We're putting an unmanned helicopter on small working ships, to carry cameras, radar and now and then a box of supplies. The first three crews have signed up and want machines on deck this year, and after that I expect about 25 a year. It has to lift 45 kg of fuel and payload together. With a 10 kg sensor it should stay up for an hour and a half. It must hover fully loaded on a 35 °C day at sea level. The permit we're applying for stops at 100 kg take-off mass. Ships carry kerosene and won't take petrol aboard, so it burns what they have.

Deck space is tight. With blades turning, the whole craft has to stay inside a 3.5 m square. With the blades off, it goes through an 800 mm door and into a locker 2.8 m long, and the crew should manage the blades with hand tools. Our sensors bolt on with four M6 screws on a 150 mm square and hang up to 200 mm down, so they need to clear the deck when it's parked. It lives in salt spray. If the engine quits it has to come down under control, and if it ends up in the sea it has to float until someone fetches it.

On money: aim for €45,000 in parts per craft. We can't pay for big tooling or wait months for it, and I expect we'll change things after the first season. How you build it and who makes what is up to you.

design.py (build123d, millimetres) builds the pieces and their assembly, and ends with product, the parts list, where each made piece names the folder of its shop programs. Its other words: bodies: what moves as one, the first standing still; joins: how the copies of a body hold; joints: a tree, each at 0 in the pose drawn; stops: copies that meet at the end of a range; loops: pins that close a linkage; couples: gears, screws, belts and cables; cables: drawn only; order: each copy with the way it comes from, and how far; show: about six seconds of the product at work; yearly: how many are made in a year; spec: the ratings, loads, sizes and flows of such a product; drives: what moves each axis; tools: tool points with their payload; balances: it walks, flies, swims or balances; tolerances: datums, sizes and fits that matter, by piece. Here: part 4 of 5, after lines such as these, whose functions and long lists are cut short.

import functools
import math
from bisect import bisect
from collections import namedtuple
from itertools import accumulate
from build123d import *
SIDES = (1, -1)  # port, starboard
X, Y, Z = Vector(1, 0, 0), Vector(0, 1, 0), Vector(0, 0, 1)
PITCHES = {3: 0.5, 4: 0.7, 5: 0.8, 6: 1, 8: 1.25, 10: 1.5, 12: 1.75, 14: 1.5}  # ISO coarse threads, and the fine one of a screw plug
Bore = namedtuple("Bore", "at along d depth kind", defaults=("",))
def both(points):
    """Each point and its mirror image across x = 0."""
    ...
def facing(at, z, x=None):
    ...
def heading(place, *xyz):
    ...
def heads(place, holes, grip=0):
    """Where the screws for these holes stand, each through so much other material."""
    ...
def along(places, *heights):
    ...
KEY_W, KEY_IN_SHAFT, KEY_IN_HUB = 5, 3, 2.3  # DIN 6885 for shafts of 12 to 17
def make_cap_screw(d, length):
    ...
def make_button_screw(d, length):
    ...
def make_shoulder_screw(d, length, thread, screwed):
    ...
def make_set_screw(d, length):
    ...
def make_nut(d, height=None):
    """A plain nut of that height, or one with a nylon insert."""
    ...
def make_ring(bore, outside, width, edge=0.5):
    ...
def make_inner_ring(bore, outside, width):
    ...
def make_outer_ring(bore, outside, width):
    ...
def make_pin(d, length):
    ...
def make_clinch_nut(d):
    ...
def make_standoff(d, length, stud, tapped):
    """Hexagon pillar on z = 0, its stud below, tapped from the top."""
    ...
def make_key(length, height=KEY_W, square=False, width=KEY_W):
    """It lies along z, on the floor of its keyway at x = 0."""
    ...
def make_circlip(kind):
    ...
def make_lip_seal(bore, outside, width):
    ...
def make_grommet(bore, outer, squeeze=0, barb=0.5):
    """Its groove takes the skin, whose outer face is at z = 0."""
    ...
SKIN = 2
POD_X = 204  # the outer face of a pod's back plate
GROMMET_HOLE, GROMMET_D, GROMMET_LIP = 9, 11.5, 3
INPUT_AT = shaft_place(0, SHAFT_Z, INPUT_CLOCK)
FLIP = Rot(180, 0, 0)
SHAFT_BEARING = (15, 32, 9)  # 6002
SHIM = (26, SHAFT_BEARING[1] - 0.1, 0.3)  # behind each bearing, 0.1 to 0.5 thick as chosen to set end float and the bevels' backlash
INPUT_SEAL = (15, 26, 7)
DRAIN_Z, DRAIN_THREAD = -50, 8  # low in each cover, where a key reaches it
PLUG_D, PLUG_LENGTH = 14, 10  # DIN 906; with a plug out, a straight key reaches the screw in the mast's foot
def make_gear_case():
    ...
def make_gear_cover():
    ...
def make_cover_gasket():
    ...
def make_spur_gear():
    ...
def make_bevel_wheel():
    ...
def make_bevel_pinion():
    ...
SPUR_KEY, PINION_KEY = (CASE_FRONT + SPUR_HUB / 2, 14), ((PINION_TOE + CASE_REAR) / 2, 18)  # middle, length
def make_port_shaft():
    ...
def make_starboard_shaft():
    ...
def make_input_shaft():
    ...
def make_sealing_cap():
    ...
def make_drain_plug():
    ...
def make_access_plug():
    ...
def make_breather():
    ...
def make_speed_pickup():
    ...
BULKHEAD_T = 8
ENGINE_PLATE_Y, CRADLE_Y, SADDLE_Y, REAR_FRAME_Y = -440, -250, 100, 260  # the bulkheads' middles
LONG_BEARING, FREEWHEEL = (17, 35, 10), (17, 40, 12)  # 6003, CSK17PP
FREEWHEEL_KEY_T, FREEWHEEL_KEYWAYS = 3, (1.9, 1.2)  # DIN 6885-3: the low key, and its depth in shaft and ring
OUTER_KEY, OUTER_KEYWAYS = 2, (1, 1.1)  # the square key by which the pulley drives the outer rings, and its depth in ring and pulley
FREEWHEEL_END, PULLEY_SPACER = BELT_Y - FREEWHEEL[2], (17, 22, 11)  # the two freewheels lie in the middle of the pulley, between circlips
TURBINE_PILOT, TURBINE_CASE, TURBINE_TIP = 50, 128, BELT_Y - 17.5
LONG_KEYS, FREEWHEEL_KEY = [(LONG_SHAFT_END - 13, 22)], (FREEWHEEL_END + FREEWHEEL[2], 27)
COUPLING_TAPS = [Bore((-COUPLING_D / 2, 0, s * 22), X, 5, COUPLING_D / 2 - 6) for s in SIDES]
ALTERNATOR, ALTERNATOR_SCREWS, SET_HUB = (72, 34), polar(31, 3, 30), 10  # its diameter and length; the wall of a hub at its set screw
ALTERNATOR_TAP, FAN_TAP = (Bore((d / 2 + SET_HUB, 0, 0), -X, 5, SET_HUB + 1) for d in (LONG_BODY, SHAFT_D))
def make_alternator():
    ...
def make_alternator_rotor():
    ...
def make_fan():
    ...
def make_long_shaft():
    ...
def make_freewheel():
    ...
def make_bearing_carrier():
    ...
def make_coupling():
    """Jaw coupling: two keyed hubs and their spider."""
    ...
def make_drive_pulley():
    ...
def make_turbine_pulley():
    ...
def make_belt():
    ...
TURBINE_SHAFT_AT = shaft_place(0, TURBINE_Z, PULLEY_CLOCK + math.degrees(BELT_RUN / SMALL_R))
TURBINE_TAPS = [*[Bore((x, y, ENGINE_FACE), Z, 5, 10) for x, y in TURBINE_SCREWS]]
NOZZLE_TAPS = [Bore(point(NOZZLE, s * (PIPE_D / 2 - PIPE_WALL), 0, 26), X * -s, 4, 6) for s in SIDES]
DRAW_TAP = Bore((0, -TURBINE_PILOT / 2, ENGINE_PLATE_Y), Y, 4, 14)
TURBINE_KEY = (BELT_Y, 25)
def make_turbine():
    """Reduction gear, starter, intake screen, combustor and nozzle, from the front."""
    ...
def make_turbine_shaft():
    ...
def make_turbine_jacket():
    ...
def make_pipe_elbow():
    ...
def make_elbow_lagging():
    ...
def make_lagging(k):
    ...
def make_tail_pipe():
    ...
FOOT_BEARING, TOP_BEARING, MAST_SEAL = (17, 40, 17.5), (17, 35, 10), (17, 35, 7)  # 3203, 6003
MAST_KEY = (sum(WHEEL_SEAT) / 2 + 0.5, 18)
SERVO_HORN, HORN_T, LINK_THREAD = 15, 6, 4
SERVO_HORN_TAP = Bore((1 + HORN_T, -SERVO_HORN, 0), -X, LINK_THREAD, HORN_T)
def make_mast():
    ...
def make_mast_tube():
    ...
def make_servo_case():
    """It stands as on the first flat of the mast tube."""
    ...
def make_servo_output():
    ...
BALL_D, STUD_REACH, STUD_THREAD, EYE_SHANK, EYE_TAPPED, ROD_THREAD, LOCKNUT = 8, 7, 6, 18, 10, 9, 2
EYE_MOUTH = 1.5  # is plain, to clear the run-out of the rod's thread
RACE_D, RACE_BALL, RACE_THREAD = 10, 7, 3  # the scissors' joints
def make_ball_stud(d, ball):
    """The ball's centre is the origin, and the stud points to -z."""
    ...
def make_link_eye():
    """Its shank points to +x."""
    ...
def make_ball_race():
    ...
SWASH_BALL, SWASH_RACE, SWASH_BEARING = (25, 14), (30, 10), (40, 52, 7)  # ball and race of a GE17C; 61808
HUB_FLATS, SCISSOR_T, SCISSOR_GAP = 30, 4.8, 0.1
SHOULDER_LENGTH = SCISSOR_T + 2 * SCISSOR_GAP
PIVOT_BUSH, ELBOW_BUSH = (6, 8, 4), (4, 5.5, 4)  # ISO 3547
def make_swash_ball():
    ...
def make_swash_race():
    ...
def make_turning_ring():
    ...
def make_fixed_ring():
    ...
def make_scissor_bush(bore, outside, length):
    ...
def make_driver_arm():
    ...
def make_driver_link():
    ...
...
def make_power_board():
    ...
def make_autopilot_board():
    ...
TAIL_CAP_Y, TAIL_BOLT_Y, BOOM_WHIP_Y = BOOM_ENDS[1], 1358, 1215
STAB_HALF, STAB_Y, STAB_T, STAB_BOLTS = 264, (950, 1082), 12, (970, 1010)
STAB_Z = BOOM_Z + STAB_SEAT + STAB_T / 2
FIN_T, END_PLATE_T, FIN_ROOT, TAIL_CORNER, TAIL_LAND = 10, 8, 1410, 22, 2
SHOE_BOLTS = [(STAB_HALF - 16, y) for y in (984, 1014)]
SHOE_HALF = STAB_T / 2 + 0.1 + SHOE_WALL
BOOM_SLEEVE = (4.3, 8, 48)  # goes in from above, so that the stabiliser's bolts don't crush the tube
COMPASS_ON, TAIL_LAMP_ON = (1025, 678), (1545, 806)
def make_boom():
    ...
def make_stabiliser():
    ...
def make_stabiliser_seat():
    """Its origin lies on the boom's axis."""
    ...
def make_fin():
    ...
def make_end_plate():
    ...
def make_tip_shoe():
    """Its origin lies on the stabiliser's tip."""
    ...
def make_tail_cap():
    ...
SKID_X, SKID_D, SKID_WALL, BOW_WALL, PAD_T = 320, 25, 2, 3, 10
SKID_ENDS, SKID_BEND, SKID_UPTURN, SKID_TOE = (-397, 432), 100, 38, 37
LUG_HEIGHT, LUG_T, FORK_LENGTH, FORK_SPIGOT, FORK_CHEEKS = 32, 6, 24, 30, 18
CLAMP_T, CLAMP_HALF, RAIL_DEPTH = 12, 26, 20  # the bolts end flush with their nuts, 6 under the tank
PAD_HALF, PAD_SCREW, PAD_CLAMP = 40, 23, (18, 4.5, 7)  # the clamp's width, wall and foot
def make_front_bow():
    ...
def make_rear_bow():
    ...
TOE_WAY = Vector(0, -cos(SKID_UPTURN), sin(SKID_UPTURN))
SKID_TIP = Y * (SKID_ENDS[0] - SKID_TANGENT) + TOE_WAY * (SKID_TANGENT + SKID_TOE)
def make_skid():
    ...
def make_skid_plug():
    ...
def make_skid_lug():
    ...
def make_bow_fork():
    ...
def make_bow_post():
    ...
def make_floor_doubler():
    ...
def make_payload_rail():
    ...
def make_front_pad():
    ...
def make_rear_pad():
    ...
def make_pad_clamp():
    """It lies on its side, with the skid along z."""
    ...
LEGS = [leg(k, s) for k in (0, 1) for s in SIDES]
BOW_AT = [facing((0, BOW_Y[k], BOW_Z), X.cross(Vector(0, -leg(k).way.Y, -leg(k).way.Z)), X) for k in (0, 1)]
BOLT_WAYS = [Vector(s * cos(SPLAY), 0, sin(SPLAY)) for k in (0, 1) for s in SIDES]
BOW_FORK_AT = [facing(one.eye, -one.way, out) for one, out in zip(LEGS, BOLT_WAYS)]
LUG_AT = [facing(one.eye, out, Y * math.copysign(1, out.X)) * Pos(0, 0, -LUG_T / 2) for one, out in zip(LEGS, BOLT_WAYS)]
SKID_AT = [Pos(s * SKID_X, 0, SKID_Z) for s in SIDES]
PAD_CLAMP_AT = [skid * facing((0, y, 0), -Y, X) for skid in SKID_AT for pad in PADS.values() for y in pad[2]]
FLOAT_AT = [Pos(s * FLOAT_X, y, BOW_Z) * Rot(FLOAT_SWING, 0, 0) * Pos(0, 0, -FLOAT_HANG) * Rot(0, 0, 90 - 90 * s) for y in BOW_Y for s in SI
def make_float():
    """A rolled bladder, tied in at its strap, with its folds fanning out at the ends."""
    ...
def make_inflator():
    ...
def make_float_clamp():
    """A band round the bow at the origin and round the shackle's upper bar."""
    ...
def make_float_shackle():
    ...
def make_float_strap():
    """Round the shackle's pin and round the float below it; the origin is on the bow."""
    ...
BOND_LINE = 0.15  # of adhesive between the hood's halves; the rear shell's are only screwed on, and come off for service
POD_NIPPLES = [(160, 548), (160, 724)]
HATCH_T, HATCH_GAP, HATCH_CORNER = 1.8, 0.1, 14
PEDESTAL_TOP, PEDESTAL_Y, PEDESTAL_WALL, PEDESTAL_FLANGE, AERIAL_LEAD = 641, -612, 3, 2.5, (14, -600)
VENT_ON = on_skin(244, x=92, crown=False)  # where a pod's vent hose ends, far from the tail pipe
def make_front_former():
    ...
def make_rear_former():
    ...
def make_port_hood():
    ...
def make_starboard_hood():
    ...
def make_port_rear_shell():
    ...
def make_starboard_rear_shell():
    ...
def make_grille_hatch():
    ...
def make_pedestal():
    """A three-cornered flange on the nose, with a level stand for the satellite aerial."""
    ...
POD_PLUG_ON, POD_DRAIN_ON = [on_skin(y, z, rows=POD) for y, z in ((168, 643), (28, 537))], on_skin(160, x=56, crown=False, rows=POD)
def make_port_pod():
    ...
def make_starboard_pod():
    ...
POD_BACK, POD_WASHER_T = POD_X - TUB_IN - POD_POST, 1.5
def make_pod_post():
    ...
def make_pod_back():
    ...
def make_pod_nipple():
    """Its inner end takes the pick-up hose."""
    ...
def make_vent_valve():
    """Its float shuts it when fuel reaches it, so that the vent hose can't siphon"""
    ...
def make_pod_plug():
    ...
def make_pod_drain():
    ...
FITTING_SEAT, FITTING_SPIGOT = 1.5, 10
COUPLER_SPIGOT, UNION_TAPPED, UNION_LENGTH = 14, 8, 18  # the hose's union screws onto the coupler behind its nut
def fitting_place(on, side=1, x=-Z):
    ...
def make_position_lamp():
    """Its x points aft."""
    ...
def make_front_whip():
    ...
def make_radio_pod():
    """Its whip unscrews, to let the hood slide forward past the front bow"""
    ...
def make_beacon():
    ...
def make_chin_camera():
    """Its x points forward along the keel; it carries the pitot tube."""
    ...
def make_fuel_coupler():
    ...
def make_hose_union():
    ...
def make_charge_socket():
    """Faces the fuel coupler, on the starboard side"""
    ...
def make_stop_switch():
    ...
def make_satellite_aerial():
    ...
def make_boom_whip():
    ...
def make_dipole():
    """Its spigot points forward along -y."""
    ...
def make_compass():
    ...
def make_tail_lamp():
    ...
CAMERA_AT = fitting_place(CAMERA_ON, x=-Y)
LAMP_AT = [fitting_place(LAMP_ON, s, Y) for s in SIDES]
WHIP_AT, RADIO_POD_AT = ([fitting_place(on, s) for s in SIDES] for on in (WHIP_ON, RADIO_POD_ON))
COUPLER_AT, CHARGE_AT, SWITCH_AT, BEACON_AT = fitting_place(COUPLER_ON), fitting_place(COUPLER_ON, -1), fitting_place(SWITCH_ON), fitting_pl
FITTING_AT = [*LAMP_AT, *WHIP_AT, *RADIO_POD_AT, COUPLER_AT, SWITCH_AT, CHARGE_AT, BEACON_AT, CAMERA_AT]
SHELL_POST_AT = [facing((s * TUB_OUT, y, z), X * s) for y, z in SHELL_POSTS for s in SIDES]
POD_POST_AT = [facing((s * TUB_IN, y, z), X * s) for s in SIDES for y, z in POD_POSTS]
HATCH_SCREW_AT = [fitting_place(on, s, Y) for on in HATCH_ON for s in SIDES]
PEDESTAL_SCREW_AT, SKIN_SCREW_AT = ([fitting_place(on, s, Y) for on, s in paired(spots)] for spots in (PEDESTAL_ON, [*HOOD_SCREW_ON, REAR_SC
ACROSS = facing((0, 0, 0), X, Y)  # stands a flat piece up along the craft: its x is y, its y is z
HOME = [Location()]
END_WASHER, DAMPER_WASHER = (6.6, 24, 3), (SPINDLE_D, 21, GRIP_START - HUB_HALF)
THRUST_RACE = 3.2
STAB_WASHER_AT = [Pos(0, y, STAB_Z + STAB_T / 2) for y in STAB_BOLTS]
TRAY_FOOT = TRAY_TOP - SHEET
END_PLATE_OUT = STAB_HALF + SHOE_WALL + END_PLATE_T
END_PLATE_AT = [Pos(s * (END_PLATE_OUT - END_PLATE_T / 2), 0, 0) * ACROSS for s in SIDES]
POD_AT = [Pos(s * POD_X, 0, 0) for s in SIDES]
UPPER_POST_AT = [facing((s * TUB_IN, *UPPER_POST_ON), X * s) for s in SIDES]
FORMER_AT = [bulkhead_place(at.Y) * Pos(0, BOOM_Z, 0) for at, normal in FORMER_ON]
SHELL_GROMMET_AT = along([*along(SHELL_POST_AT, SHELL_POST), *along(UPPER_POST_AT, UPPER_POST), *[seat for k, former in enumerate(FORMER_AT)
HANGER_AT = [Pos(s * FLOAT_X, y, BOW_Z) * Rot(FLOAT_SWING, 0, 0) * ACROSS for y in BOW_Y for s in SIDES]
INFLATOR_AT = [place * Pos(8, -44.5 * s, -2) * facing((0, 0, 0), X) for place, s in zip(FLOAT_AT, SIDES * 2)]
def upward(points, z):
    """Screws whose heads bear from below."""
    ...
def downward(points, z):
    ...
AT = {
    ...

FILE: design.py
    "Nose tray": [Pos(0, 0, TRAY_FOOT)], "Tray screw": upward(TRAY_SCREWS, TRAY_FOOT), "Flight battery": PACK_AT[::2], "Turbine battery": PACK_AT[1:2], "Pack strap": [Pos(x, 0, 0) * ACROSS for x in PACK_X],
    **{f"Fuel {name}": [Pos(x, y, TRAY_TOP)] for name, (x, y, d, length) in FUEL_UNITS.items()}, "Fuel unit screw": upward(FUEL_SCREWS, TRAY_FOOT),
    "Board pillar": PILLAR_AT, "Pillar nut": [place * FLIP for place in along(PILLAR_AT, -SHEET)], "Power board": [Pos(*POWER_BOARD_AT, TRAY_TOP + BOARD_PILLAR)],
    "Turbine relay": [Pos(*RELAY_AT, TRAY_TOP)], "Cover pillar": along(PILLAR_AT, BOARD_PILLAR + BOARD_T), "Board cover": [Pos(*POWER_BOARD_AT, TRAY_TOP + BOARD_PILLAR + BOARD_T + COVER_PILLAR)],
    "Board screw": [*along(PILLAR_AT, BOARD_PILLAR + BOARD_T + COVER_PILLAR + ROOF_T), *[BOX_AT * place for place in downward(PILOT_BOARD_HOLES, BOX_BOSS + BOARD_T)]],
    "Deck": [Pos(0, 0, TUB_TOP)], "Deck screw": downward(DECK_SCREWS, DECK_TOP), "Deck nut": upward(DECK_SCREWS, TUB_TOP - SHEET),
    "Turbine controller": [Pos(DECK_UNIT_X, BOX_Y, DECK_TOP)], "Data radio": [Pos(-DECK_UNIT_X, BOX_Y, DECK_TOP)],
    "Deck clinch nut": upward(DECK_UNIT_SCREWS, TUB_TOP), "Deck unit screw": downward(DECK_UNIT_SCREWS, DECK_TOP + DECK_UNIT[2]),
    "Isolator": [BOX_AT * place for place in downward(BOX_FEET, -ISOLATOR)], "Isolator screw": [BOX_AT * place for place in upward(BOX_FEET, -ISOLATOR - SHEET)],
    "Avionics box": [BOX_AT], "Autopilot board": along([BOX_AT], BOX_BOSS), "Box lid": along([BOX_AT], BOX[2]), "Light pipe": [BOX_AT * Pos(*PILOT_LAMP, BOX[2] + BOX_LID)],
    "Lid screw": [BOX_AT * place for place in downward(BOX_CORNERS, BOX[2] + BOX_LID)],
    "Cable bush": heads(BOX_AT, BOX_PORTS),
    # tail
    "Boom": [Pos(0, 0, BOOM_Z)], "Stabiliser seat": [Pos(0, 0, BOOM_Z)], "Stabiliser": [Pos(0, 0, STAB_Z)],
    "Boom sleeve": [Pos(0, y, BOOM_Z - BOOM_D / 2 + BOOM_WALL + 0.25) for y in STAB_BOLTS], "Stabiliser washer": STAB_WASHER_AT, "Stabiliser bolt": along(STAB_WASHER_AT, 1),
    "Tail cap": HOME, "Tail bolt": [Pos(0, TAIL_BOLT_Y, BOOM_Z + BOOM_D / 2)], "Boom nut": upward([(0, y) for y in (*STAB_BOLTS, TAIL_BOLT_Y)], BOOM_Z - BOOM_D / 2), "Fin": [ACROSS],
    "End plate": END_PLATE_AT, "Tip shoe": [Pos(s * STAB_HALF, 0, STAB_Z) * Rot(0, 90 - 90 * s, 0) for s in SIDES],
    "End plate screw": downward(both(SHOE_BOLTS), STAB_Z + SHOE_HALF), "Shoe nut": upward(both(SHOE_BOLTS), STAB_Z - SHOE_HALF),
    "Boom whip": [Pos(0, BOOM_WHIP_Y, BOOM_Z - BOOM_D / 2)], "Whip nut": [Pos(0, BOOM_WHIP_Y, BOOM_Z + BOOM_D / 2)], "Dipole": [Pos(0, REAR_FRAME_Y + MID, DIPOLE_Z)],
    "Compass": [facing((END_PLATE_OUT, *COMPASS_ON), X, Z)], "Tail lamp": [facing((FIN_T / 2, *TAIL_LAMP_ON), X, Z)],
    # landing gear
    "Floor doubler": [Pos(0, y, TUB_FLOOR - DOUBLER_T) * Rot(0, 0, 90 - 90 * s) for y in BOW_Y for s in SIDES],
    "Doubler screw": upward(DOUBLER_SCREWS, TUB_FLOOR - DOUBLER_T), "Doubler clinch nut": downward(DOUBLER_SCREWS, TUB_FLOOR + SHEET),
    "Bow post": [Pos(s * CLAMP_X - CLAMP_T / 2, y, BOW_Z) * ACROSS for y in BOW_Y for s in SIDES], "Payload rail": [Pos(s * CLAMP_X - CLAMP_T / 2, 0, BOW_Z) * ACROSS for s in SIDES],
    "Gear bolt": upward(GEAR_BOLTS, BOW_Z - RAIL_DEPTH), "Front bow": BOW_AT[:1], "Rear bow": BOW_AT[1:], "Bow fork": BOW_FORK_AT, "Skid lug": LUG_AT, "Skid": SKID_AT,
    "Fork bolt": [facing(one.eye + out * FORK_CHEEKS / 2, out) for one, out in zip(LEGS, BOLT_WAYS)], "Fork nut": [facing(one.eye - out * FORK_CHEEKS / 2, -out) for one, out in zip(LEGS, BOLT_WAYS)],
    "Skid plug": [skid * end for skid in SKID_AT for end in (facing(SKID_TIP, TOE_WAY), facing(Y * SKID_ENDS[1], Y))],
    "Front pad": downward(both([(SKID_X, 0)]), 0), "Rear pad": downward(both([(SKID_X, 0)]), 0), "Pad clamp": PAD_CLAMP_AT,
    "Pad screw": [clamp * facing((s * PAD_SCREW, PAD_CLAMP[2] + 0.5 - SKID_D / 2, 0), Y) for clamp in PAD_CLAMP_AT for s in SIDES],
    "Float": FLOAT_AT, "Inflator": INFLATOR_AT, "Float strap": HANGER_AT, "Float clamp": HANGER_AT, "Float shackle": HANGER_AT,
    # shell
    "Port hood": HOME, "Starboard hood": HOME, "Port rear shell": HOME, "Starboard rear shell": HOME, "Grille hatch": HOME, "Pedestal": HOME,
    "Hatch screw": along(HATCH_SCREW_AT, HATCH_GAP + HATCH_T), "Hatch nut": [place * FLIP for place in along(HATCH_SCREW_AT, -SKIN)], "Satellite aerial": [Pos(0, PEDESTAL_Y, PEDESTAL_TOP)],
    "Skin screw": [*along(PEDESTAL_SCREW_AT, PEDESTAL_FLANGE), *SKIN_SCREW_AT], "Skin nut": [place * FLIP for place in along(PEDESTAL_SCREW_AT + SKIN_SCREW_AT, -SKIN - BOND_LINE)],
    "Shell post": SHELL_POST_AT, "Upper post": UPPER_POST_AT, "Front former": FORMER_AT[:1], "Rear former": FORMER_AT[1:], "Shell grommet": SHELL_GROMMET_AT, "Shell screw": along(SHELL_GROMMET_AT, GROMMET_LIP),
    "Port lamp": LAMP_AT[:1], "Starboard lamp": LAMP_AT[1:], "Front whip": WHIP_AT, "Radio pod": RADIO_POD_AT, "Fuel coupler": [COUPLER_AT], "Stop switch": [SWITCH_AT],
    "Hose union": [COUPLER_AT * Pos(0, 0, -SKIN - GROMMET_LIP - 3) * FLIP], "Charge socket": [CHARGE_AT], "Beacon": [BEACON_AT], "Chin camera": [CAMERA_AT],
    "Vent grommet": [fitting_place(VENT_ON, s, Y) for s in SIDES], "Fitting grommet": FITTING_AT, "Fitting nut": [place * FLIP for place in along(FITTING_AT, -SKIN - GROMMET_LIP)],
    "Pod post": POD_POST_AT, "Pod washer": along(POD_POST_AT, POD_POST + POD_BACK), "Pod screw": along(POD_POST_AT, POD_POST + POD_BACK + POD_WASHER_T), "Port pod": POD_AT[:1], "Starboard pod": POD_AT[1:],
    "Pod back": [Pos(x, 0, 0) * ACROSS for x in (POD_X - POD_BACK, -POD_X)],
    **{name: [facing((s * (POD_X - POD_BACK), y, z), X * -s) for s in SIDES] for name, (y, z) in zip(("Pod nipple", "Vent valve"), POD_NIPPLES)},
    **{name: [side * fitting_place(on, s, Y) for side, s in zip(POD_AT, SIDES) for on in spots] for name, spots in (("Pod plug", POD_PLUG_ON), ("Pod drain", [POD_DRAIN_ON]))},
}


def copies(name, piece):
    return [place * piece for place in AT[name]]


if __name__ == "__main__":
    assembly = Compound(children=[
        *copies("Gear case", make_gear_case()),  # Gear case
        *copies("Gear cover", make_gear_cover()),  # Gear cover
        *copies("Cover gasket", make_cover_gasket()),  # Cover gasket
        *copies("Cover screw", make_cap_screw(4, 12)),  # Cover screw
        *copies("Cover dowel", make_pin(4, 12)),  # Cover dowel
        *copies("Bearing shim", make_ring(*SHIM, 0)),  # Bearing shim
        *copies("Shaft bearing inner ring", make_inner_ring(*SHAFT_BEARING)),  # Shaft bearing inner ring
        *copies("Shaft bearing outer ring", make_outer_ring(*SHAFT_BEARING)),  # Shaft bearing outer ring
        *copies("Input seal", make_lip_seal(*INPUT_SEAL)),  # Input seal
        *copies("Sealing cap", make_sealing_cap()),  # Sealing cap
        *copies("Port shaft", make_port_shaft()),  # Port shaft
        *copies("Input shaft", make_input_shaft()),  # Input shaft
        *copies("Starboard shaft", make_starboard_shaft()),  # Starboard shaft
        *copies("Spur gear", make_spur_gear()),  # Spur gear
        *copies("Spur key", make_key(SPUR_KEY[1])),  # Spur key
        *copies("Bevel pinion", make_bevel_pinion()),  # Bevel pinion
        *copies("Pinion key", make_key(PINION_KEY[1])),  # Pinion key
        *copies("Drain plug", make_drain_plug()),  # Drain plug
        *copies("Access plug", make_access_plug()),  # Access plug
        *copies("Breather", make_breather()),  # Breather
        *copies("Speed pickup", make_speed_pickup()),  # Speed pickup
        *copies("Backing bar", make_backing_bar()),  # Backing bar
        *copies("Gearbox bolt", make_cap_screw(6, 20)),  # Gearbox bolt
        *copies("Turbine", make_turbine()),  # Turbine
        *copies("Turbine shaft", make_turbine_shaft()),  # Turbine shaft
        *copies("Turbine pulley", make_turbine_pulley()),  # Turbine pulley
        *copies("Pulley key", make_key(TURBINE_KEY[1])),  # Pulley key
        *copies("Turbine screw", make_cap_screw(5, 16)),  # Turbine screw
        *copies("Cradle screw", make_cap_screw(5, 12)),  # Cradle screw
        *copies("Draw screw", make_cap_screw(4, 25)),  # Draw screw
        *copies("Belt", make_belt()),  # Belt
        *copies("Drive pulley", make_drive_pulley()),  # Drive pulley
        *copies("Freewheel", make_freewheel()),  # Freewheel
        *copies("Freewheel key", make_key(FREEWHEEL_KEY[1] - KEY_W, FREEWHEEL_KEY_T, square=True)),  # Freewheel key
        *copies("Freewheel outer key", make_key(2 * FREEWHEEL[2], OUTER_KEY, square=True, width=OUTER_KEY)),  # Freewheel outer key
        *copies("Freewheel circlip", make_circlip("bore 40")),  # Freewheel circlip
        *copies("Pulley spacer", make_ring(*PULLEY_SPACER)),  # Pulley spacer
        *copies("Long shaft", make_long_shaft()),  # Long shaft
        *copies("Bearing carrier", make_bearing_carrier()),  # Bearing carrier
        *copies("Carrier screw", make_cap_screw(4, 10)),  # Carrier screw
        *copies("Long bearing inner ring", make_inner_ring(*LONG_BEARING)),  # Long bearing inner ring
        *copies("Long bearing outer ring", make_outer_ring(*LONG_BEARING)),  # Long bearing outer ring
        *copies("Alternator", make_alternator()),  # Alternator
        *copies("Alternator rotor", make_alternator_rotor()),  # Alternator rotor
        *copies("Alternator screw", make_cap_screw(4, 40)),  # Alternator screw
        *copies("Fan", make_fan()),  # Fan
        *copies("Hub set screw", make_set_screw(5, SET_HUB)),  # Hub set screw
        *copies("Coupling", make_coupling()),  # Coupling
        *copies("Coupling key", make_key(LONG_KEYS[0][1])),  # Coupling key
        *copies("Coupling screw", make_set_screw(5, 10)),  # Coupling screw
        *copies("End washer", make_ring(*END_WASHER)),  # End washer
        *copies("End screw", make_cap_screw(6, 16)),  # End screw
        *copies("Tail pipe", make_tail_pipe()),  # Tail pipe
        *copies("Pipe screw", make_cap_screw(4, 6)),  # Pipe screw
        *copies("Front lagging", make_lagging(0)),  # Front lagging
        *copies("Rear lagging", make_lagging(1)),  # Rear lagging
        *copies("Pipe elbow", make_pipe_elbow()),  # Pipe elbow
        *copies("Elbow lagging", make_elbow_lagging()),  # Elbow lagging
        *copies("Turbine jacket", make_turbine_jacket()),  # Turbine jacket
        *copies("Mast tube", make_mast_tube()),  # Mast tube
        *copies("Tube screw", make_cap_screw(5, 16)),  # Tube screw
        *copies("Mast", make_mast()),  # Mast
        *copies("Bevel wheel", make_bevel_wheel()),  # Bevel wheel
        *copies("Wheel key", make_key(MAST_KEY[1])),  # Wheel key
        *copies("Foot bearing inner ring", make_inner_ring(*FOOT_BEARING)),  # Foot bearing inner ring
        *copies("Foot bearing outer ring", make_outer_ring(*FOOT_BEARING)),  # Foot bearing outer ring
        *copies("Foot circlip", make_circlip("bore 40")),  # Foot circlip
        *copies("Top bearing inner ring", make_inner_ring(*TOP_BEARING)),  # Top bearing inner ring
        *copies("Top bearing outer ring", make_outer_ring(*TOP_BEARING)),  # Top bearing outer ring
        *copies("Mast seal", make_lip_seal(*MAST_SEAL)),  # Mast seal
        *copies("Servo", make_servo_case()),  # Servo
        *copies("Servo horn", make_servo_output()),  # Servo horn
        *copies("Servo screw", make_cap_screw(3, 30)),  # Servo screw
        *copies("Pushrod", make_pushrod()),  # Pushrod
        *copies("Pitch rod", make_pitch_rod()),  # Pitch rod
        *copies("Rod locknut", make_nut(LINK_THREAD, LOCKNUT)),  # Rod locknut
        *copies("Link eye", make_link_eye()),  # Link eye
        *copies("Ball stud", make_ball_stud(LINK_THREAD, BALL_D)),  # Ball stud
        *copies("Swash ball", make_swash_ball()),  # Swash ball
        *copies("Swash race", make_swash_race()),  # Swash race
        *copies("Turning ring", make_turning_ring()),  # Turning ring
        *copies("Fixed ring", make_fixed_ring()),  # Fixed ring
        *copies("Swash bearing inner ring", make_inner_ring(*SWASH_BEARING)),  # Swash bearing inner ring
        *copies("Swash bearing outer ring", make_outer_ring(*SWASH_BEARING)),  # Swash bearing outer ring
        *copies("Inner swash circlip", make_circlip("shaft 40")),  # Inner swash circlip
        *copies("Outer swash circlip", make_circlip("bore 52")),  # Outer swash circlip
        *copies("Driver arm", make_driver_arm()),  # Driver arm
        *copies("Driver link", make_driver_link()),  # Driver link
        *copies("Guide arm", make_guide_arm()),  # Guide arm
        *copies("Guide link", make_guide_link()),  # Guide link
        *copies("Pivot bush", make_scissor_bush(*PIVOT_BUSH)),  # Pivot bush
        *copies("Elbow bush", make_scissor_bush(*ELBOW_BUSH)),  # Elbow bush
        *copies("Hub bolt", make_shoulder_screw(6, HUB_FLATS + SHOULDER_LENGTH, 5, 9.5)),  # Hub bolt
        *copies("Hub nut", make_nut(5)),  # Hub nut
        *copies("Guide screw", make_shoulder_screw(6, SHOULDER_LENGTH, 5, 7)),  # Guide screw
        *copies("Elbow screw", make_shoulder_screw(4, SHOULDER_LENGTH, 3, 4.5)),  # Elbow screw
        *copies("Scissor race", make_ball_race()),  # Scissor race
        *copies("Scissor ball", make_ball_stud(RACE_THREAD, RACE_BALL)),  # Scissor ball
        *copies("Hub", make_hub()),  # Hub
        *copies("Spindle", make_spindle()),  # Spindle
        *copies("Teeter pin", make_pin(TEETER_BUSH[0], HUB_FLATS)),  # Teeter pin
        *copies("Teeter bush", make_ring(TEETER_BUSH[0] + 0.04, TEETER_BUSH[1] + 0.04, TEETER_BUSH[2], 0.3)),  # Teeter bush
        *copies("Damper", make_ring(DAMPER[0], DAMPER[1] + 0.4, DAMPER[2], 1)),  # Damper
        *copies("Damper washer", make_ring(*DAMPER_WASHER, 0.3)),  # Damper washer
        *copies("Blade grip", make_blade_grip()),  # Blade grip
        *copies("Grip bearing inner ring", make_inner_ring(*GRIP_BEARING)),  # Grip bearing inner ring
        *copies("Grip bearing outer ring", make_outer_ring(*GRIP_BEARING)),  # Grip bearing outer ring
        *copies("Thrust seat", make_ring(20, THRUST_BEARING[1], THRUST_SEAT, 0.2)),  # Thrust seat
        *copies("Thrust race and balls", make_ring(THRUST_BEARING[0] + 1, THRUST_BEARING[1], THRUST_BEARING[2] - THRUST_RACE - 0.02, 0.3)),  # Thrust race and balls
        *copies("Thrust shaft race", make_ring(THRUST_BEARING[0], THRUST_BEARING[1] - 0.2, THRUST_RACE, 0.3)),  # Thrust shaft race
        *copies("Spindle washer", make_ring(8.4, 24, 3)),  # Spindle washer
        *copies("Spindle bolt", make_cap_screw(8, 20)),  # Spindle bolt
        *copies("Pitch horn", make_pitch_horn()),  # Pitch horn
        *copies("Horn screw", make_cap_screw(4, 14)),  # Horn screw
        *copies("Port blade", make_port_blade()),  # Port blade
        *copies("Starboard blade", make_starboard_blade()),  # Starboard blade
        *copies("Port ballast", make_port_ballast()),  # Port ballast

        *copies("Starboard ballast", make_starboard_ballast()),  # Starboard ballast
        *copies("Root plate", make_root_plate()),  # Root plate
        *copies("Root bush", make_ring(GRIP_BOLT_HOLE.d, ROOT_PINS[0][1], ROOT_STACK, 0.3)),  # Root bush
        *copies("Root pin", make_pin(ROOT_PINS[1][1], ROOT_STACK)),  # Root pin
        *copies("Drag washer", make_ring(8.4, 26, DRAG_WASHER_T, 0)),  # Drag washer
        *copies("Blade bolt", make_button_screw(8, 50)),  # Blade bolt
        *copies("Blade nut", make_nut(8)),  # Blade nut
        *copies("Tub", make_tub()),  # Tub
        *copies("Engine plate", make_engine_plate()),  # Engine plate
        *copies("Cradle", make_cradle()),  # Cradle
        *copies("Boom saddle", make_boom_saddle()),  # Boom saddle
        *copies("Rear frame", make_rear_frame()),  # Rear frame
        *copies("Frame screw", make_cap_screw(4, 10)),  # Frame screw
        *copies("Frame dowel", make_pin(4, 16)),  # Frame dowel
        *copies("Saddle screw", make_cap_screw(4, 10)),  # Saddle screw
        *copies("Side clinch nut", make_clinch_nut(4)),  # Side clinch nut
        *copies("Floor clinch nut", make_clinch_nut(5)),  # Floor clinch nut
        *copies("Loom comb", make_loom_comb()),  # Loom comb
        *copies("Comb screw", make_cap_screw(4, 10)),  # Comb screw
        *copies("Boom cap", make_boom_cap()),  # Boom cap
        *copies("Cap screw", make_cap_screw(4, 25)),  # Cap screw
        *copies("Pipe stay", make_pipe_stay()),  # Pipe stay
        *copies("Stay screw", make_cap_screw(4, 8)),  # Stay screw
        *copies("Main tank", make_main_tank()),  # Main tank
        *copies("Tank bung", make_tank_bung()),  # Tank bung
        *copies("Tank pad", make_tank_pad()),  # Tank pad
        *copies("Side pad", make_side_pad()),  # Side pad
        *copies("Tank strap", make_tank_strap()),  # Tank strap
        *copies("Nose tray", make_nose_tray()),  # Nose tray
        *copies("Tray screw", make_cap_screw(4, 10)),  # Tray screw
        *copies("Flight battery", make_battery()),  # Flight battery
        *copies("Turbine battery", make_battery()),  # Turbine battery
        *copies("Pack strap", make_pack_strap()),  # Pack strap
        *copies("Fuel filter", fuel_unit("filter")),  # Fuel filter
        *copies("Fuel pump", fuel_unit("pump")),  # Fuel pump
        *copies("Fuel valve", fuel_unit("valve")),  # Fuel valve
        *copies("Turbine relay", make_turbine_relay()),  # Turbine relay
        *copies("Fuel unit screw", make_cap_screw(4, 8)),  # Fuel unit screw
        *copies("Board pillar", make_standoff(3, BOARD_PILLAR, 6, 6)),  # Board pillar
        *copies("Pillar nut", make_nut(3, 2.4)),  # Pillar nut
        *copies("Power board", make_power_board()),  # Power board
        *copies("Cover pillar", make_standoff(3, COVER_PILLAR, 6, 8)),  # Cover pillar
        *copies("Board cover", make_board_cover()),  # Board cover
        *copies("Board screw", make_cap_screw(3, 6)),  # Board screw
        *copies("Deck", make_deck()),  # Deck
        *copies("Deck screw", make_cap_screw(4, 10)),  # Deck screw
        *copies("Deck nut", make_nut(4)),  # Deck nut
        *copies("Turbine controller", make_deck_unit()),  # Turbine controller
        *copies("Data radio", make_deck_unit()),  # Data radio
        *copies("Deck clinch nut", make_clinch_nut(4)),  # Deck clinch nut
        *copies("Deck unit screw", make_cap_screw(4, 30)),  # Deck unit screw
        *copies("Isolator", make_isolator()),  # Isolator
        *copies("Isolator screw", make_button_screw(4, 8)),  # Isolator screw
        *copies("Avionics box", make_avionics_box()),  # Avionics box
        *copies("Autopilot board", make_autopilot_board()),  # Autopilot board
        *copies("Box lid", make_box_lid()),  # Box lid
        *copies("Light pipe", make_light_pipe()),  # Light pipe
        *copies("Lid screw", make_cap_screw(3, 8)),  # Lid screw
        *copies("Cable bush", make_cable_bush()),  # Cable bush
        *copies("Boom", make_boom()),  # Boom
        *copies("Stabiliser seat", make_stabiliser_seat()),  # Stabiliser seat
        *copies("Stabiliser", make_stabiliser()),  # Stabiliser
        *copies("Boom sleeve", make_ring(*BOOM_SLEEVE)),  # Boom sleeve
        *copies("Stabiliser washer", make_ring(4.3, 12, 1, 0.1)),  # Stabiliser washer
        *copies("Stabiliser bolt", make_cap_screw(4, 70)),  # Stabiliser bolt
        *copies("Tail cap", make_tail_cap()),  # Tail cap
        *copies("Tail bolt", make_cap_screw(4, 60)),  # Tail bolt
        *copies("Boom nut", make_nut(4)),  # Boom nut
        *copies("Fin", make_fin()),  # Fin
        *copies("End plate", make_end_plate()),  # End plate
        *copies("Tip shoe", make_tip_shoe()),  # Tip shoe
        *copies("End plate screw", make_button_screw(4, 25)),  # End plate screw
        *copies("Shoe nut", make_nut(4)),  # Shoe nut
        *copies("Boom whip", make_boom_whip()),  # Boom whip
        *copies("Whip nut", make_nut(6, 3)),  # Whip nut
        *copies("Dipole", make_dipole()),  # Dipole
        *copies("Compass", make_compass()),  # Compass
        *copies("Tail lamp", make_tail_lamp()),  # Tail lamp
        *copies("Floor doubler", make_floor_doubler()),  # Floor doubler
        *copies("Doubler screw", make_cap_screw(4, 10)),  # Doubler screw
        *copies("Doubler clinch nut", make_clinch_nut(4)),  # Doubler clinch nut
        *copies("Bow post", make_bow_post()),  # Bow post
        *copies("Payload rail", make_payload_rail()),  # Payload rail
        *copies("Gear bolt", make_cap_screw(5, 70)),  # Gear bolt
        *copies("Front bow", make_front_bow()),  # Front bow
        *copies("Rear bow", make_rear_bow()),  # Rear bow
        *copies("Bow fork", make_bow_fork()),  # Bow fork
        *copies("Skid lug", make_skid_lug()),  # Skid lug
        *copies("Skid", make_skid()),  # Skid
        *copies("Fork bolt", make_cap_screw(6, 25)),  # Fork bolt
        *copies("Fork nut", make_nut(6)),  # Fork nut
        *copies("Skid plug", make_skid_plug()),  # Skid plug
        *copies("Front pad", make_front_pad()),  # Front pad
        *copies("Rear pad", make_rear_pad()),  # Rear pad
        *copies("Pad clamp", make_pad_clamp()),  # Pad clamp
        *copies("Pad screw", make_cap_screw(4, 16)),  # Pad screw
        *copies("Float", make_float()),  # Float
        *copies("Inflator", make_inflator()),  # Inflator
        *copies("Float clamp", make_float_clamp()),  # Float clamp
        *copies("Float shackle", make_float_shackle()),  # Float shackle
        *copies("Float strap", make_float_strap()),  # Float strap
        *copies("Port hood", make_port_hood()),  # Port hood
        *copies("Starboard hood", make_starboard_hood()),  # Starboard hood
        *copies("Port rear shell", make_port_rear_shell()),  # Port rear shell
        *copies("Starboard rear shell", make_starboard_rear_shell()),  # Starboard rear shell
        *copies("Grille hatch", make_grille_hatch()),  # Grille hatch
        *copies("Pedestal", make_pedestal()),  # Pedestal
        *copies("Hatch screw", make_button_screw(3, 8)),  # Hatch screw
        *copies("Hatch nut", make_nut(3, 2.4)),  # Hatch nut
        *copies("Skin screw", make_button_screw(3, 8)),  # Skin screw
        *copies("Skin nut", make_nut(3, 2.4)),  # Skin nut
        *copies("Satellite aerial", make_satellite_aerial()),  # Satellite aerial
        *copies("Shell post", make_standoff(4, SHELL_POST, 4, 10)),  # Shell post
        *copies("Upper post", make_standoff(4, UPPER_POST, 8, 10)),  # Upper post
        *copies("Front former", make_front_former()),  # Front former
        *copies("Rear former", make_rear_former()),  # Rear former
        *copies("Shell grommet", make_grommet(4, GROMMET_LIP)),  # Shell grommet
        *copies("Vent grommet", make_grommet(5, GROMMET_LIP, barb=0.35)),  # Vent grommet
        *copies("Shell screw", make_button_screw(4, 16)),  # Shell screw
        *copies("Port lamp", make_position_lamp()),  # Port lamp
        *copies("Starboard lamp", make_position_lamp()),  # Starboard lamp
        *copies("Front whip", make_front_whip()),  # Front whip
        *copies("Radio pod", make_radio_pod()),  # Radio pod
        *copies("Fuel coupler", make_fuel_coupler()),  # Fuel coupler
        *copies("Hose union", make_hose_union()),  # Hose union
        *copies("Stop switch", make_stop_switch()),  # Stop switch
        *copies("Charge socket", make_charge_socket()),  # Charge socket
        *copies("Beacon", make_beacon()),  # Beacon
        *copies("Chin camera", make_chin_camera()),  # Chin camera
        *copies("Fitting grommet", make_grommet(6, FITTING_SEAT, 0.4)),  # Fitting grommet
        *copies("Fitting nut", make_nut(6, 3)),  # Fitting nut
        *copies("Pod post", make_pod_post()),  # Pod post
        *copies("Pod washer", make_ring(5.3, 20, POD_WASHER_T, 0.1)),  # Pod washer
        *copies("Pod screw", make_cap_screw(5, 100)),  # Pod screw
        *copies("Port pod", make_port_pod()),  # Port pod
        *copies("Starboard pod", make_starboard_pod()),  # Starboard pod
        *copies("Pod back", make_pod_back()),  # Pod back
        *copies("Pod nipple", make_pod_nipple()),  # Pod nipple
        *copies("Vent valve", make_vent_valve()),  # Vent valve
        *copies("Pod plug", make_pod_plug()),  # Pod plug
        *copies("Pod drain", make_pod_drain()),  # Pod drain
    ])

# ---------------------------------------------------------------- the product
AL, AL7, AL5 = "aluminium 6061-T6", "aluminium 7075-T6", "aluminium 5052-H32"
CRMO, STAINLESS, BEARING_STEEL = "alloy steel 42CrMo4", "stainless steel 303", "bearing steel 100Cr6"
GREY, WHITE, BLACK = "#6e7775 paint", "#eceef2 paint", "#1b1b1d anodised"
TURBINE = "turboshaft engine 13 kW with starter motor, igniter, thermocouple and reduction gearbox to 7600 rpm"
SERVO = "brushless servo actuator 24 V, 3 N m rated, 7 N m peak, with encoder and serial bus"
GENERATOR = "through-shaft permanent-magnet alternator 25 V 200 W at 3000 rpm, with rectifier and charge regulator"
BALL_JOINT = "angle ball joint M4 with captive hardened stud, 1.3 kN"
SWASH_JOINT = "spherical plain bearing GE17C, 17 x 30 x 14"
BALLAST = "casting resin, epoxy filled with tungsten, 7.5 kg/l"
FLOAT = "emergency float 25 l with water-triggered inflator"
ROTORS = ("port", "starboard")
PLACE = {f"{name}-{k + 1}": place for name, places in AT.items() for k, place in enumerate(places)}


def xyz(vector):
    return [round(v, 5) for v in vector]


def made(material, finish):
    return {"material": material, "finish": finish}


def stock(name):
    return {"bought": name}


def bought(name, material, finish, grams, *threads):
    return {"bought": name, "material": material, "finish": finish, "grams": grams, **({"threads": list(threads)} if threads else {})}


def male(d, start, end):
    return {"male": True, "d": d, "pitch": PITCHES[d], "from": [0, 0, start], "to": [0, 0, end]}


def female(hole):
    return {"male": False, "d": hole.d, "pitch": PITCHES[hole.d], "from": xyz(hole.at), "to": xyz(Vector(hole.at) + hole.along * hole.depth)}


def key(length):
    return bought(f"parallel key 5 x 5 x {length} to DIN 6885, form A", "steel C45", "bright steel", round(0.18 * length, 1))


def clip(name, grams):
    return {**bought(name, "spring steel", "blackened spring steel", grams), "flexible": True}


def band(name, grams, finish="black fabric"):
    return {**bought(name, "fabric", finish, grams), "flexible": True}


def grommet(name, grams):
    return {**bought(name, "rubber EPDM", "black rubber", grams), "flexible": True}


def shoulder_screw(d, length, thread, screwed, grams):
    return bought(f"shoulder screw {d} x {length:g}, M{thread}, 12.9", "alloy steel 12.9", "blackened steel", grams, male(thread, -length, -length - screwed))


def pillar(d, length, stud, tapped, metal, grams):
    return bought(f"hexagon pillar M{d} x {length} with a stud of {stud}, {metal}", metal, metal, grams, male(d, 0, -stud), female(Bore((0, 0, length), -Z, d, tapped)))


def fitting(name, material, finish, grams, length=FITTING_SPIGOT):
    return bought(f"{name}, hollow M6 spigot", material, finish, grams, male(6, 0, -length))


FUEL_TAPS = [female(Bore((0, s * FUEL_SCREW, 0), Z, 4, 8)) for s in SIDES]
PIECES = {
    "Gear case": made(AL, "clear anodised aluminium"),
    "Gear cover": made(AL, "clear anodised aluminium"),
    "Cover gasket": made("rubber NBR", "black rubber"),
    "Cover screw": stock("ISO4762 M4x12"),
    "Cover dowel": stock("ISO2338 4x12"),
    "Bearing shim": bought("shim ring 26 x 32 x 0.3", "spring steel", "bright steel", 0.6),
    "Shaft bearing inner ring": stock("BEARING 6002"),
    "Shaft bearing outer ring": stock("BEARING 6002"),
    "Input seal": bought("rotary shaft seal 15 x 26 x 7, type A, fkm", "rubber FKM", "black rubber", 5),
    "Sealing cap": bought("end cover seal 26 x 7, a steel cup cased in fkm", "rubber FKM", "black rubber", 5),
    "Port shaft": made(CRMO, "blackened steel"),
    "Input shaft": made(CRMO, "blackened steel"),
    "Starboard shaft": made(CRMO, "blackened steel"),
    "Spur gear": made("case-hardening steel 16MnCr5", "ground steel"),
    "Spur key": key(SPUR_KEY[1]),
    "Bevel pinion": bought("bevel pinion, module 2.5, 15 teeth, hardened", "case-hardening steel 16MnCr5", "ground steel", 105),
    "Pinion key": key(PINION_KEY[1]),
    "Drain plug": bought("magnetic screw plug M8 with sealing ring", "mild steel S235", "zinc steel", 7, male(DRAIN_THREAD, 0, -10)),
    "Access plug": bought("taper screw plug DIN906 M14x1.5, steel, hexagon socket 7", "mild steel S235", "zinc steel", 9.4, male(PLUG_D, 0, -PLUG_LENGTH)),
    "Breather": bought("gearbox breather M8", "brass C360", "brass", 14, male(8, 0, -8)),
    "Speed pickup": bought("Hall gear-tooth sensor M8, 5 V", "stainless steel 304", "bright steel", 16, male(8, 0, -10)),
    "Backing bar": made(AL, "clear anodised aluminium"),
    "Gearbox bolt": stock("ISO4762 M6x20"),
    "Turbine": bought(TURBINE, "stainless steel 304", "bright steel", 3750, *[female(h) for h in (*TURBINE_TAPS, *NOZZLE_TAPS, DRAW_TAP)]),
    "Turbine shaft": bought(TURBINE, CRMO, "ground steel", 160, female(Bore((0, 0, TURBINE_TIP), Z, 6, 15))),
    "Turbine pulley": bought("timing pulley HTD 5M, 32 teeth, 30 wide, bore 15 with keyway", AL, "aluminium", 170),
    "Pulley key": key(TURBINE_KEY[1]),
    "Turbine screw": stock("ISO4762 M5x16"),
    "Cradle screw": stock("ISO4762 M5x12"),
    "Draw screw": stock("ISO4762 M4x25"),
    "Belt": bought("timing belt 550-5M-30, high-power type, 15 kW", "rubber CR", "black rubber", 65),
    "Drive pulley": made(AL7, BLACK),
    "Freewheel": bought("sprag freewheel bearing CSK17PP with keyways in both rings, 17 x 40 x 12, 30 N m", BEARING_STEEL, "ground steel", 70),
    "Freewheel key": bought("parallel key 5 x 3 x 22 to DIN 6885-3, form B", "steel C45", "bright steel", 2.6),
    "Freewheel outer key": bought("parallel key 2 x 2 x 24 of DIN 6880 key steel", "steel C45", "bright steel", 0.8),
    "Freewheel circlip": clip("bore circlip DIN 472 40 x 1.75, groove 42.5 x 1.85", 5),
    "Pulley spacer": bought("spacer ring 17 x 22 x 11", "steel C45", "bright steel", 13),
    "Long shaft": made(CRMO, "blackened steel"),
    "Bearing carrier": made(AL, "clear anodised aluminium"),
    "Carrier screw": stock("ISO4762 M4x10"),
    "Long bearing inner ring": stock("BEARING 6003"),
    "Long bearing outer ring": stock("BEARING 6003"),
    "Alternator": bought(GENERATOR, AL, BLACK, 310),
    "Alternator rotor": bought(GENERATOR, AL, "aluminium", 160, female(ALTERNATOR_TAP)),
    "Alternator screw": stock("ISO4762 M4x40"),
    "Fan": bought("axial impeller 100, seven blades, bore 15", "PA6", "black plastic", 35, female(FAN_TAP)),
    "Hub set screw": stock("ISO4026 M5x10"),
    "Coupling": bought("jaw coupling size 24, 55 x 78, bores 15 with keyways, 60 N m", AL, "aluminium", 330, *[female(h) for h in COUPLING_TAPS]),
    "Coupling key": key(LONG_KEYS[0][1]),
    "Coupling screw": stock("ISO4026 M5x10"),
    "End washer": bought("heavy washer 6.6 x 24 x 3", "steel C45", "zinc steel", 10),
    "End screw": stock("ISO4762 M6x16"),
    "Tail pipe": made("stainless steel 304", "brushed steel"),
    "Pipe screw": bought("socket head screw M4 x 6, stainless A4", "stainless steel 316", "bright steel", 1.5, male(4, 0, -6)),
    "Front lagging": band("exhaust wrap 8 thick for 70 pipe, microporous silica in foil, 353 long", 173, "brushed steel"),
    "Rear lagging": band("exhaust wrap 8 thick for 70 pipe, microporous silica in foil, 281 long", 138, "brushed steel"),
    "Pipe elbow": bought("exhaust elbow 60 degrees for 70 pipe, wall 0.5, radius 70, with socket", "stainless steel 304", "brushed steel", 71),
    "Elbow lagging": band("exhaust wrap 8 thick for 70 pipe, microporous silica in foil, 75 long", 36, "brushed steel"),
    "Turbine jacket": band("turbine heat blanket 8 thick, microporous silica in foil, 145 long", 111, "brushed steel"),
    "Mast tube": made(AL, BLACK),
    "Tube screw": stock("ISO4762 M5x16"),
    "Mast": made(CRMO, "ground steel"),  # under hard nickel, plated to the drawn diameter and baked
    "Bevel wheel": bought("bevel wheel, module 2.5, 48 teeth, two keyways, hardened", "case-hardening steel 16MnCr5", "ground steel", 640),
    "Wheel key": key(MAST_KEY[1]),
    "Foot bearing inner ring": bought("double-row angular-contact ball bearing 3203, 17 x 40 x 17.5", BEARING_STEEL, "ground steel", 32),
    "Foot bearing outer ring": bought("double-row angular-contact ball bearing 3203, 17 x 40 x 17.5", BEARING_STEEL, "ground steel", 64),
    "Foot circlip": clip("bore circlip DIN 472 40 x 1.75, groove 42.5 x 1.85", 5),
    "Top bearing inner ring": stock("BEARING 6003"),
    "Top bearing outer ring": stock("BEARING 6003"),
    "Mast seal": bought("rotary shaft seal 17 x 35 x 7, type A, fkm", "rubber FKM", "black rubber", 9),
    "Servo": bought(SERVO, AL, BLACK, 112),
    "Servo horn": bought(SERVO, AL7, BLACK, 8, female(SERVO_HORN_TAP)),
    "Servo screw": stock("ISO4762 M3x30"),
    "Pushrod": made(STAINLESS, "blackened steel"),
    "Pitch rod": made(STAINLESS, "blackened steel"),
    "Rod locknut": stock("ISO4035 M4"),
    "Link eye": bought(BALL_JOINT, "aluminium A380", BLACK, 2, female(Bore((EYE_SHANK - EYE_MOUTH, 0, 0), -X, LINK_THREAD, EYE_TAPPED - EYE_MOUTH))),
    "Ball stud": bought(BALL_JOINT, "alloy steel 12.9", "chrome", 3.5, male(LINK_THREAD, -STUD_REACH, -STUD_REACH - STUD_THREAD)),
    "Swash ball": bought(SWASH_JOINT, BEARING_STEEL, "chrome", 23),
    "Swash race": bought(SWASH_JOINT, BEARING_STEEL, "ground steel", 18),
    "Turning ring": made(AL7, BLACK),
    "Fixed ring": made(AL7, BLACK),
    "Swash bearing inner ring": bought("thin-section ball bearing 61808, 40 x 52 x 7", BEARING_STEEL, "ground steel", 12),
    "Swash bearing outer ring": bought("thin-section ball bearing 61808, 40 x 52 x 7", BEARING_STEEL, "ground steel", 21),
    "Inner swash circlip": clip("shaft snap ring SW 40 x 1.5, groove 39 x 1.6", 3.4),
    "Outer swash circlip": clip("bore snap ring SB 52 x 1.5, groove 53.2 x 1.6", 4.2),
    "Driver arm": made(AL7, BLACK),
    "Driver link": made(AL7, BLACK),
    "Guide arm": made(AL7, BLACK),
    "Guide link": made(AL7, BLACK),
    "Pivot bush": bought("PTFE-lined bronze bush 6 x 8 x 4, 140 MPa", "phosphor bronze", "bronze", 0.7),
    "Elbow bush": bought("PTFE-lined bronze bush 4 x 5.5 x 4, 140 MPa", "phosphor bronze", "bronze", 0.4),
    "Hub bolt": shoulder_screw(6, HUB_FLATS + SHOULDER_LENGTH, 5, 9.5, 11),
    "Hub nut": stock("ISO7040 M5"),
    "Guide screw": shoulder_screw(6, SHOULDER_LENGTH, 5, 7, 4.5),
    "Elbow screw": shoulder_screw(4, SHOULDER_LENGTH, 3, 4.5, 1.5),
    "Scissor race": bought("spherical bearing 10 x 4 with M3 stud", "phosphor bronze", "bronze", 1.4),
    "Scissor ball": bought("spherical bearing 10 x 4 with M3 stud", STAINLESS, "bright steel", 2.2, male(RACE_THREAD, -STUD_REACH, -STUD_REACH - STUD_THREAD)),
    "Hub": made(AL7, BLACK),
    "Spindle": made(CRMO, "ground steel"),
    "Teeter pin": bought("hardened dowel pin 6 x 30 to ISO 8734", BEARING_STEEL, "ground steel", 6.6),
    "Teeter bush": bought("PTFE-lined bronze bush 6 x 8 x 8, 140 MPa", "phosphor bronze", "bronze", 1.4),
    "Damper": bought("rotor head damper 15 x 25 x 7, 90 Shore A", "rubber NBR", "black rubber", 2.9),
    "Damper washer": bought("spacer ring 15 x 21 x 3", "steel C45", "blackened steel", 4),
    "Blade grip": made(AL7, BLACK),
    "Grip bearing inner ring": stock("BEARING 6902"),
    "Grip bearing outer ring": stock("BEARING 6902"),
    "Thrust seat": bought("support washer 20 x 28 x 2, hardened", "spring steel", "ground steel", 4.8),
    "Thrust race and balls": bought("axial ball bearing 15 x 28 x 9 (51102)", BEARING_STEEL, "ground steel", 14.4),
    "Thrust shaft race": bought("axial ball bearing 15 x 28 x 9 (51102)", BEARING_STEEL, "ground steel", 8.6),
    "Spindle washer": bought("heavy washer 8.4 x 24 x 3, hardened", "steel C45", "blackened steel", 9.3),
    "Spindle bolt": stock("ISO4762 M8x20"),
    "Pitch horn": made(AL7, BLACK),
    "Horn screw": stock("ISO4762 M4x14"),
    "Port blade": made("spruce", WHITE),
    "Starboard blade": made("spruce", WHITE),
    "Port ballast": bought(BALLAST, "resin", WHITE, 347),
    "Starboard ballast": bought(BALLAST, "resin", WHITE, 347),
    "Root plate": made(AL7, WHITE),
    "Root bush": bought("spacer sleeve 8.1 x 12 x 28", "steel C45", "zinc steel", 13.5),
    "Root pin": bought("aluminium dowel 10 x 28", AL7, WHITE, 6),
    "Drag washer": bought("self-adhesive nylon washer 8.4 x 26 x 0.5", "PA6", "black plastic", 0.3),
    "Blade bolt": stock("ISO7380 M8x50"),
    "Blade nut": stock("ISO7040 M8"),
    "Tub": made(AL5, "clear anodised aluminium"),
    "Engine plate": made(AL, "clear anodised aluminium"),
    "Cradle": made(AL, "clear anodised aluminium"),
    "Boom saddle": made(AL, "clear anodised aluminium"),
    "Rear frame": made(AL, "clear anodised aluminium"),
    "Frame screw": stock("ISO4762 M4x10"),
    "Frame dowel": stock("ISO2338 4x16"),
    "Saddle screw": stock("ISO4762 M4x10"),
    "Side clinch nut": stock("CLINCH M4"),
    "Floor clinch nut": stock("CLINCH M5"),
    "Loom comb": made("acetal (POM)", "black plastic"),
    "Comb screw": stock("ISO4762 M4x10"),
    "Boom cap": made(AL, "clear anodised aluminium"),
    "Cap screw": stock("ISO4762 M4x25"),
    "Pipe stay": made("stainless steel 304", "brushed steel"),
    "Stay screw": stock("ISO4762 M4x8"),
    "Main tank": made("HDPE", "white plastic"),
    "Tank bung": bought("expanding fuel tank stopper 25 with four through nipples and union nuts", "rubber FKM", "black rubber", 22),
    "Tank pad": made("rubber NBR", "black rubber"),
    "Side pad": made("rubber NBR", "black rubber"),
    "Tank strap": band("hook-and-loop strap 16 x 1300", 22),
    "Nose tray": made(AL5, "clear anodised aluminium"),
    "Tray screw": stock("ISO4762 M4x10"),
    "Flight battery": bought("lithium polymer pack 22.2 V 4 Ah with protection board and thermistor", "lithium cells", "blue plastic", 610),
    "Turbine battery": bought("lithium polymer pack 11.1 V 8 Ah with protection board, fuse and thermistor", "lithium cells", "blue plastic", 600),
    "Pack strap": band("hook-and-loop strap 16 x 450", 8),
    "Fuel filter": bought("in-line kerosene filter with air trap", AL, "aluminium", 55, *FUEL_TAPS),
    "Fuel pump": bought("gear pump for kerosene 12 V 3 A, 0.5 l/min", AL, BLACK, 150, *FUEL_TAPS),
    "Fuel valve": bought("solenoid shut-off valve 12 V 3 W, normally closed", AL, BLACK, 50, *FUEL_TAPS),
    "Turbine relay": bought("potted solid-state relay 12 V 40 A, control 24 V", "PA6", "black plastic", 35, *FUEL_TAPS),
    "Fuel unit screw": stock("ISO4762 M4x8"),
    "Board pillar": pillar(3, BOARD_PILLAR, 6, 6, "brass", 1.8),
    "Pillar nut": stock("ISO4032 M3"),
    "Power board": made("FR4", "green"),
    "Cover pillar": pillar(3, COVER_PILLAR, 6, 8, "aluminium", 3.5),
    "Board cover": made("PA12", "black plastic"),
    "Board screw": stock("ISO4762 M3x6"),
    "Deck": made(AL5, "clear anodised aluminium"),
    "Deck screw": stock("ISO4762 M4x10"),
    "Deck nut": stock("ISO10511 M4"),
    "Turbine controller": bought("turbine controller 12 V with governor, starter, pump and valve outputs", AL, BLACK, 190),
    "Data radio": bought("data and video radio 12 V 8 W with satellite receiver", AL, BLACK, 210),
    "Deck clinch nut": stock("CLINCH M4"),
    "Deck unit screw": stock("ISO4762 M4x30"),
    "Isolator": bought("rubber buffer mount 14 x 12 M4, stud and tapped hole", "rubber NR", "black rubber", 6, male(4, ISOLATOR, ISOLATOR + 6), female(Bore((0, 0, 0), Z, 4, 7))),
    "Isolator screw": stock("ISO7380 M4x8"),
    "Avionics box": made(AL, BLACK),
    "Autopilot board": made("FR4", "green"),
    "Box lid": made(AL5, BLACK),
    "Light pipe": bought("panel light pipe 3 x 22", "PC", "clear", 0.2),
    "Lid screw": stock("ISO4762 M3x8"),
    "Cable bush": bought("cable grommet 16 x 13", "rubber EPDM", "black rubber", 1.2),
    "Boom": made(AL, "clear anodised aluminium"),
    "Stabiliser seat": made("PA12", "black plastic"),
    "Stabiliser": made("spruce", GREY),
    "Boom sleeve": bought("spacer sleeve 4.3 x 8 x 48", AL, "aluminium", 4.6),
    "Stabiliser washer": bought("large washer 4.3 x 12 x 1", "stainless steel 304", "bright steel", 0.8),
    "Stabiliser bolt": stock("ISO4762 M4x70"),
    "Tail cap": made("PA12", GREY),
    "Tail bolt": stock("ISO4762 M4x60"),
    "Boom nut": stock("ISO10511 M4"),
    "Fin": made("plywood", GREY),
    "End plate": made("plywood", GREY),
    "Tip shoe": made("PA12", GREY),
    "End plate screw": stock("ISO7380 M4x25"),
    "Shoe nut": stock("ISO10511 M4"),
    "Boom whip": bought("whip aerial 400 MHz with M6 stud", "rubber EPDM", "black rubber", 35, male(6, BOOM_D - 5, BOOM_D + 5)),
    "Whip nut": stock("ISO4035 M6"),
    "Dipole": bought("crossed dipole aerial on a stalk with M6 stud", AL, "black paint", 45, {**male(6, 0, 0), "to": [0, -BULKHEAD_T, 0]}),
    "Compass": bought("three-axis compass 5 V in a self-adhesive pod", "ABS", "black plastic", 18),
    "Tail lamp": bought("LED tail lamp 12 V 1 W, self-adhesive", "PC", "black plastic", 10),
    "Floor doubler": made(AL, "clear anodised aluminium"),
    "Doubler screw": stock("ISO4762 M4x10"),
    "Doubler clinch nut": stock("CLINCH M4"),
    "Bow post": made(AL, BLACK),
    "Payload rail": made(AL, BLACK),
    "Gear bolt": stock("ISO4762 M5x70"),
    "Front bow": made(AL, "clear anodised aluminium"),
    "Rear bow": made(AL, "clear anodised aluminium"),
    "Bow fork": made(AL, "clear anodised aluminium"),
    "Skid lug": made(AL, "clear anodised aluminium"),
    "Skid": made(AL, "clear anodised aluminium"),
    "Fork bolt": stock("ISO4762 M6x25"),
    "Fork nut": stock("ISO7040 M6"),
    "Skid plug": bought("domed tube plug for 25 x 2 tube", "rubber EPDM", "black rubber", 9),
    "Front pad": made("HDPE", "black plastic"),
    "Rear pad": made("HDPE", "black plastic"),
    "Pad clamp": made("PA12", "black plastic"),
    "Pad screw": stock("ISO4762 M4x16"),
    "Float": bought(FLOAT, "coated fabric", "#e8a812 fabric", 170),
    "Inflator": bought(FLOAT, "mild steel S235", "black plastic", 160),
    "Float clamp": {**bought("band clip 10 x 0.7 for 22 tube, with eye", "stainless steel 304", "bright steel", 5), "flexible": True},
    "Float shackle": bought("strip shackle 5 x 18", "stainless steel 304", "bright steel", 11),
    "Float strap": band("webbing strap 16 x 500", 14),
    "Port hood": made("ASA", GREY),
    "Starboard hood": made("ASA", GREY),
    "Port rear shell": made("ASA", GREY),
    "Starboard rear shell": made("ASA", GREY),
    "Grille hatch": made("ASA", GREY),
    "Pedestal": made("PA12", "#8c9296 paint"),
    "Hatch screw": stock("ISO7380 M3x8"),
    "Hatch nut": stock("ISO4032 M3"),
    "Skin screw": stock("ISO7380 M3x8"),
    "Skin nut": stock("ISO4032 M3"),
    "Satellite aerial": bought("active satellite aerial 5 V, self-adhesive", "ABS", "black plastic", 45),
    "Shell post": pillar(4, SHELL_POST, 4, 10, "aluminium", 6),
    "Upper post": pillar(4, UPPER_POST, 8, 10, "aluminium", 5.3),
    "Front former": made(AL, "clear anodised aluminium"),
    "Rear former": made(AL, "clear anodised aluminium"),
    "Shell grommet": grommet("canopy grommet 9 x 4", 0.9),
    "Vent grommet": grommet("cable grommet 9 x 5", 0.8),
    "Shell screw": stock("ISO7380 M4x16"),
    "Port lamp": fitting("red LED position lamp 12 V 3 W", "PC", "#8e2228 plastic", 45),
    "Starboard lamp": fitting("green LED position lamp 12 V 3 W", "PC", "#1e7040 plastic", 45),
    "Front whip": fitting("elbow whip aerial 2.4 GHz", "ABS", "black plastic", 35),
    "Radio pod": fitting("hooded whip aerial 900 MHz", "ABS", "black plastic", 85),
    "Fuel coupler": fitting("self-sealing fuel coupler with cap", AL, BLACK, 18, COUPLER_SPIGOT),
    "Hose union": bought("hose union, M6 female to 6 x 4 hose, with union nut", AL, "aluminium", 3, female(Bore((0, 0, 0), Z, 6, UNION_TAPPED))),
    "Stop switch": fitting("two-pole latching stop switch 24 V 10 A", STAINLESS, "bright steel", 25),
    "Charge socket": fitting("four-pole charging socket 30 V 8 A with cap", "PA6", "black plastic", 8),
    "Beacon": fitting("LED anti-collision beacon 12 V 6 W", "PC", "#d9c4c8 plastic", 55),
    "Chin camera": fitting("pilot's camera 12 V 2 W with pitot probe", "ABS", "black plastic", 120),
    "Fitting grommet": grommet("sealing grommet 9 x 6", 0.6),
    "Fitting nut": stock("ISO4035 M6"),
    "Pod post": made(AL, BLACK),
    "Pod washer": bought("large washer 5.3 x 20 x 1.5", "stainless steel 304", "bright steel", 3.4),
    "Pod screw": stock("ISO4762 M5x100"),
    "Port pod": made("HDPE", "#6e7775 plastic"),
    "Starboard pod": made("HDPE", "#6e7775 plastic"),
    "Pod back": made("HDPE", "#6e7775 plastic"),
    "Pod nipple": bought("spin-weld through nipple for fuel hose, with union nut", "HDPE", "black plastic", 2),
    "Vent valve": bought("spin-weld float vent valve for fuel tanks, with union nut", "HDPE", "black plastic", 6),
    "Pod plug": bought("spin-weld blanking plug 8", "HDPE", "black plastic", 0.5),
    "Pod drain": bought("spin-weld push-to-open sump drain 8", "HDPE", "white plastic", 2),
}
for name, piece in PIECES.items():
    if "bought" not in piece:
        piece["folder"] = name.lower().replace(" ", "_")


def every(*names):
    return [f"{name}-{k + 1}" for name in names for k in range(len(AT[name]))]


def share(k, parts, *names):
    """Of each of these pieces, the copies that belong to the k-th of so many like units."""
    return [copy for name in names for copy in every(name)[k * len(AT[name]) // parts:(k + 1) * len(AT[name]) // parts]]


def nth(k, *names):
    return [f"{name}-{k + 1}" for name in names]


def joined(how, first, second):
    """Each copy of the first list with its copy of the second, which may be the shorter."""
    return [[a, second[k * len(second) // len(first)], how] for k, a in enumerate(first)]


def joint(name, kind, on, moves, place, axis=Z, **more):
    return {"name": name, "type": kind, "on": on, "moves": moves, "at": xyz(place.position), "axis": xyz(heading(place, *axis)), **more}


def ball_loop(first, second, at):
    return {"type": "ball", "between": [first, second], "at": xyz(at), "axis": [0, 0, 1]}


def link_parts(k):
    return [every("Pushrod", "Pitch rod")[k], *nth(k, "Rod locknut"), *share(k, len(LINKS), "Link eye")]


bodies = {
    "airframe": ["Tub-1"],
    "turbine rotor": [*every("Turbine shaft", "Turbine pulley", "Pulley key"), *nth(3, "End washer", "End screw")],
    "drive shaft": [*every("Input shaft", "Long shaft", "Coupling", "Coupling key", "Coupling screw", "Long bearing inner ring", "Pulley spacer", "Freewheel", "Freewheel key", "Drive pulley"),
                    *every("Freewheel outer key", "Freewheel circlip", "Alternator rotor", "Fan", "Hub set screw"), *every("Spur key")[1::2], *share(1, 3, "Spur gear", "Shaft bearing inner ring"), *nth(2, "End washer", "End screw")]}
joints = [joint("turbine", "hinge", "airframe", "turbine rotor", TURBINE_SHAFT_AT), joint("input", "hinge", "airframe", "drive shaft", INPUT_AT)]
# 13 kW at 7600 rpm, through 80:32 and 48:15, turn the rotors at 950 rpm.
loops, stops, drives = [], [], [{"joint": "port rotor", "by": ["Turbine-1", "Turbine shaft-1"], "rated": 124, "peak": 124, "speed": 5700}]  # both rotors, after 5% of losses
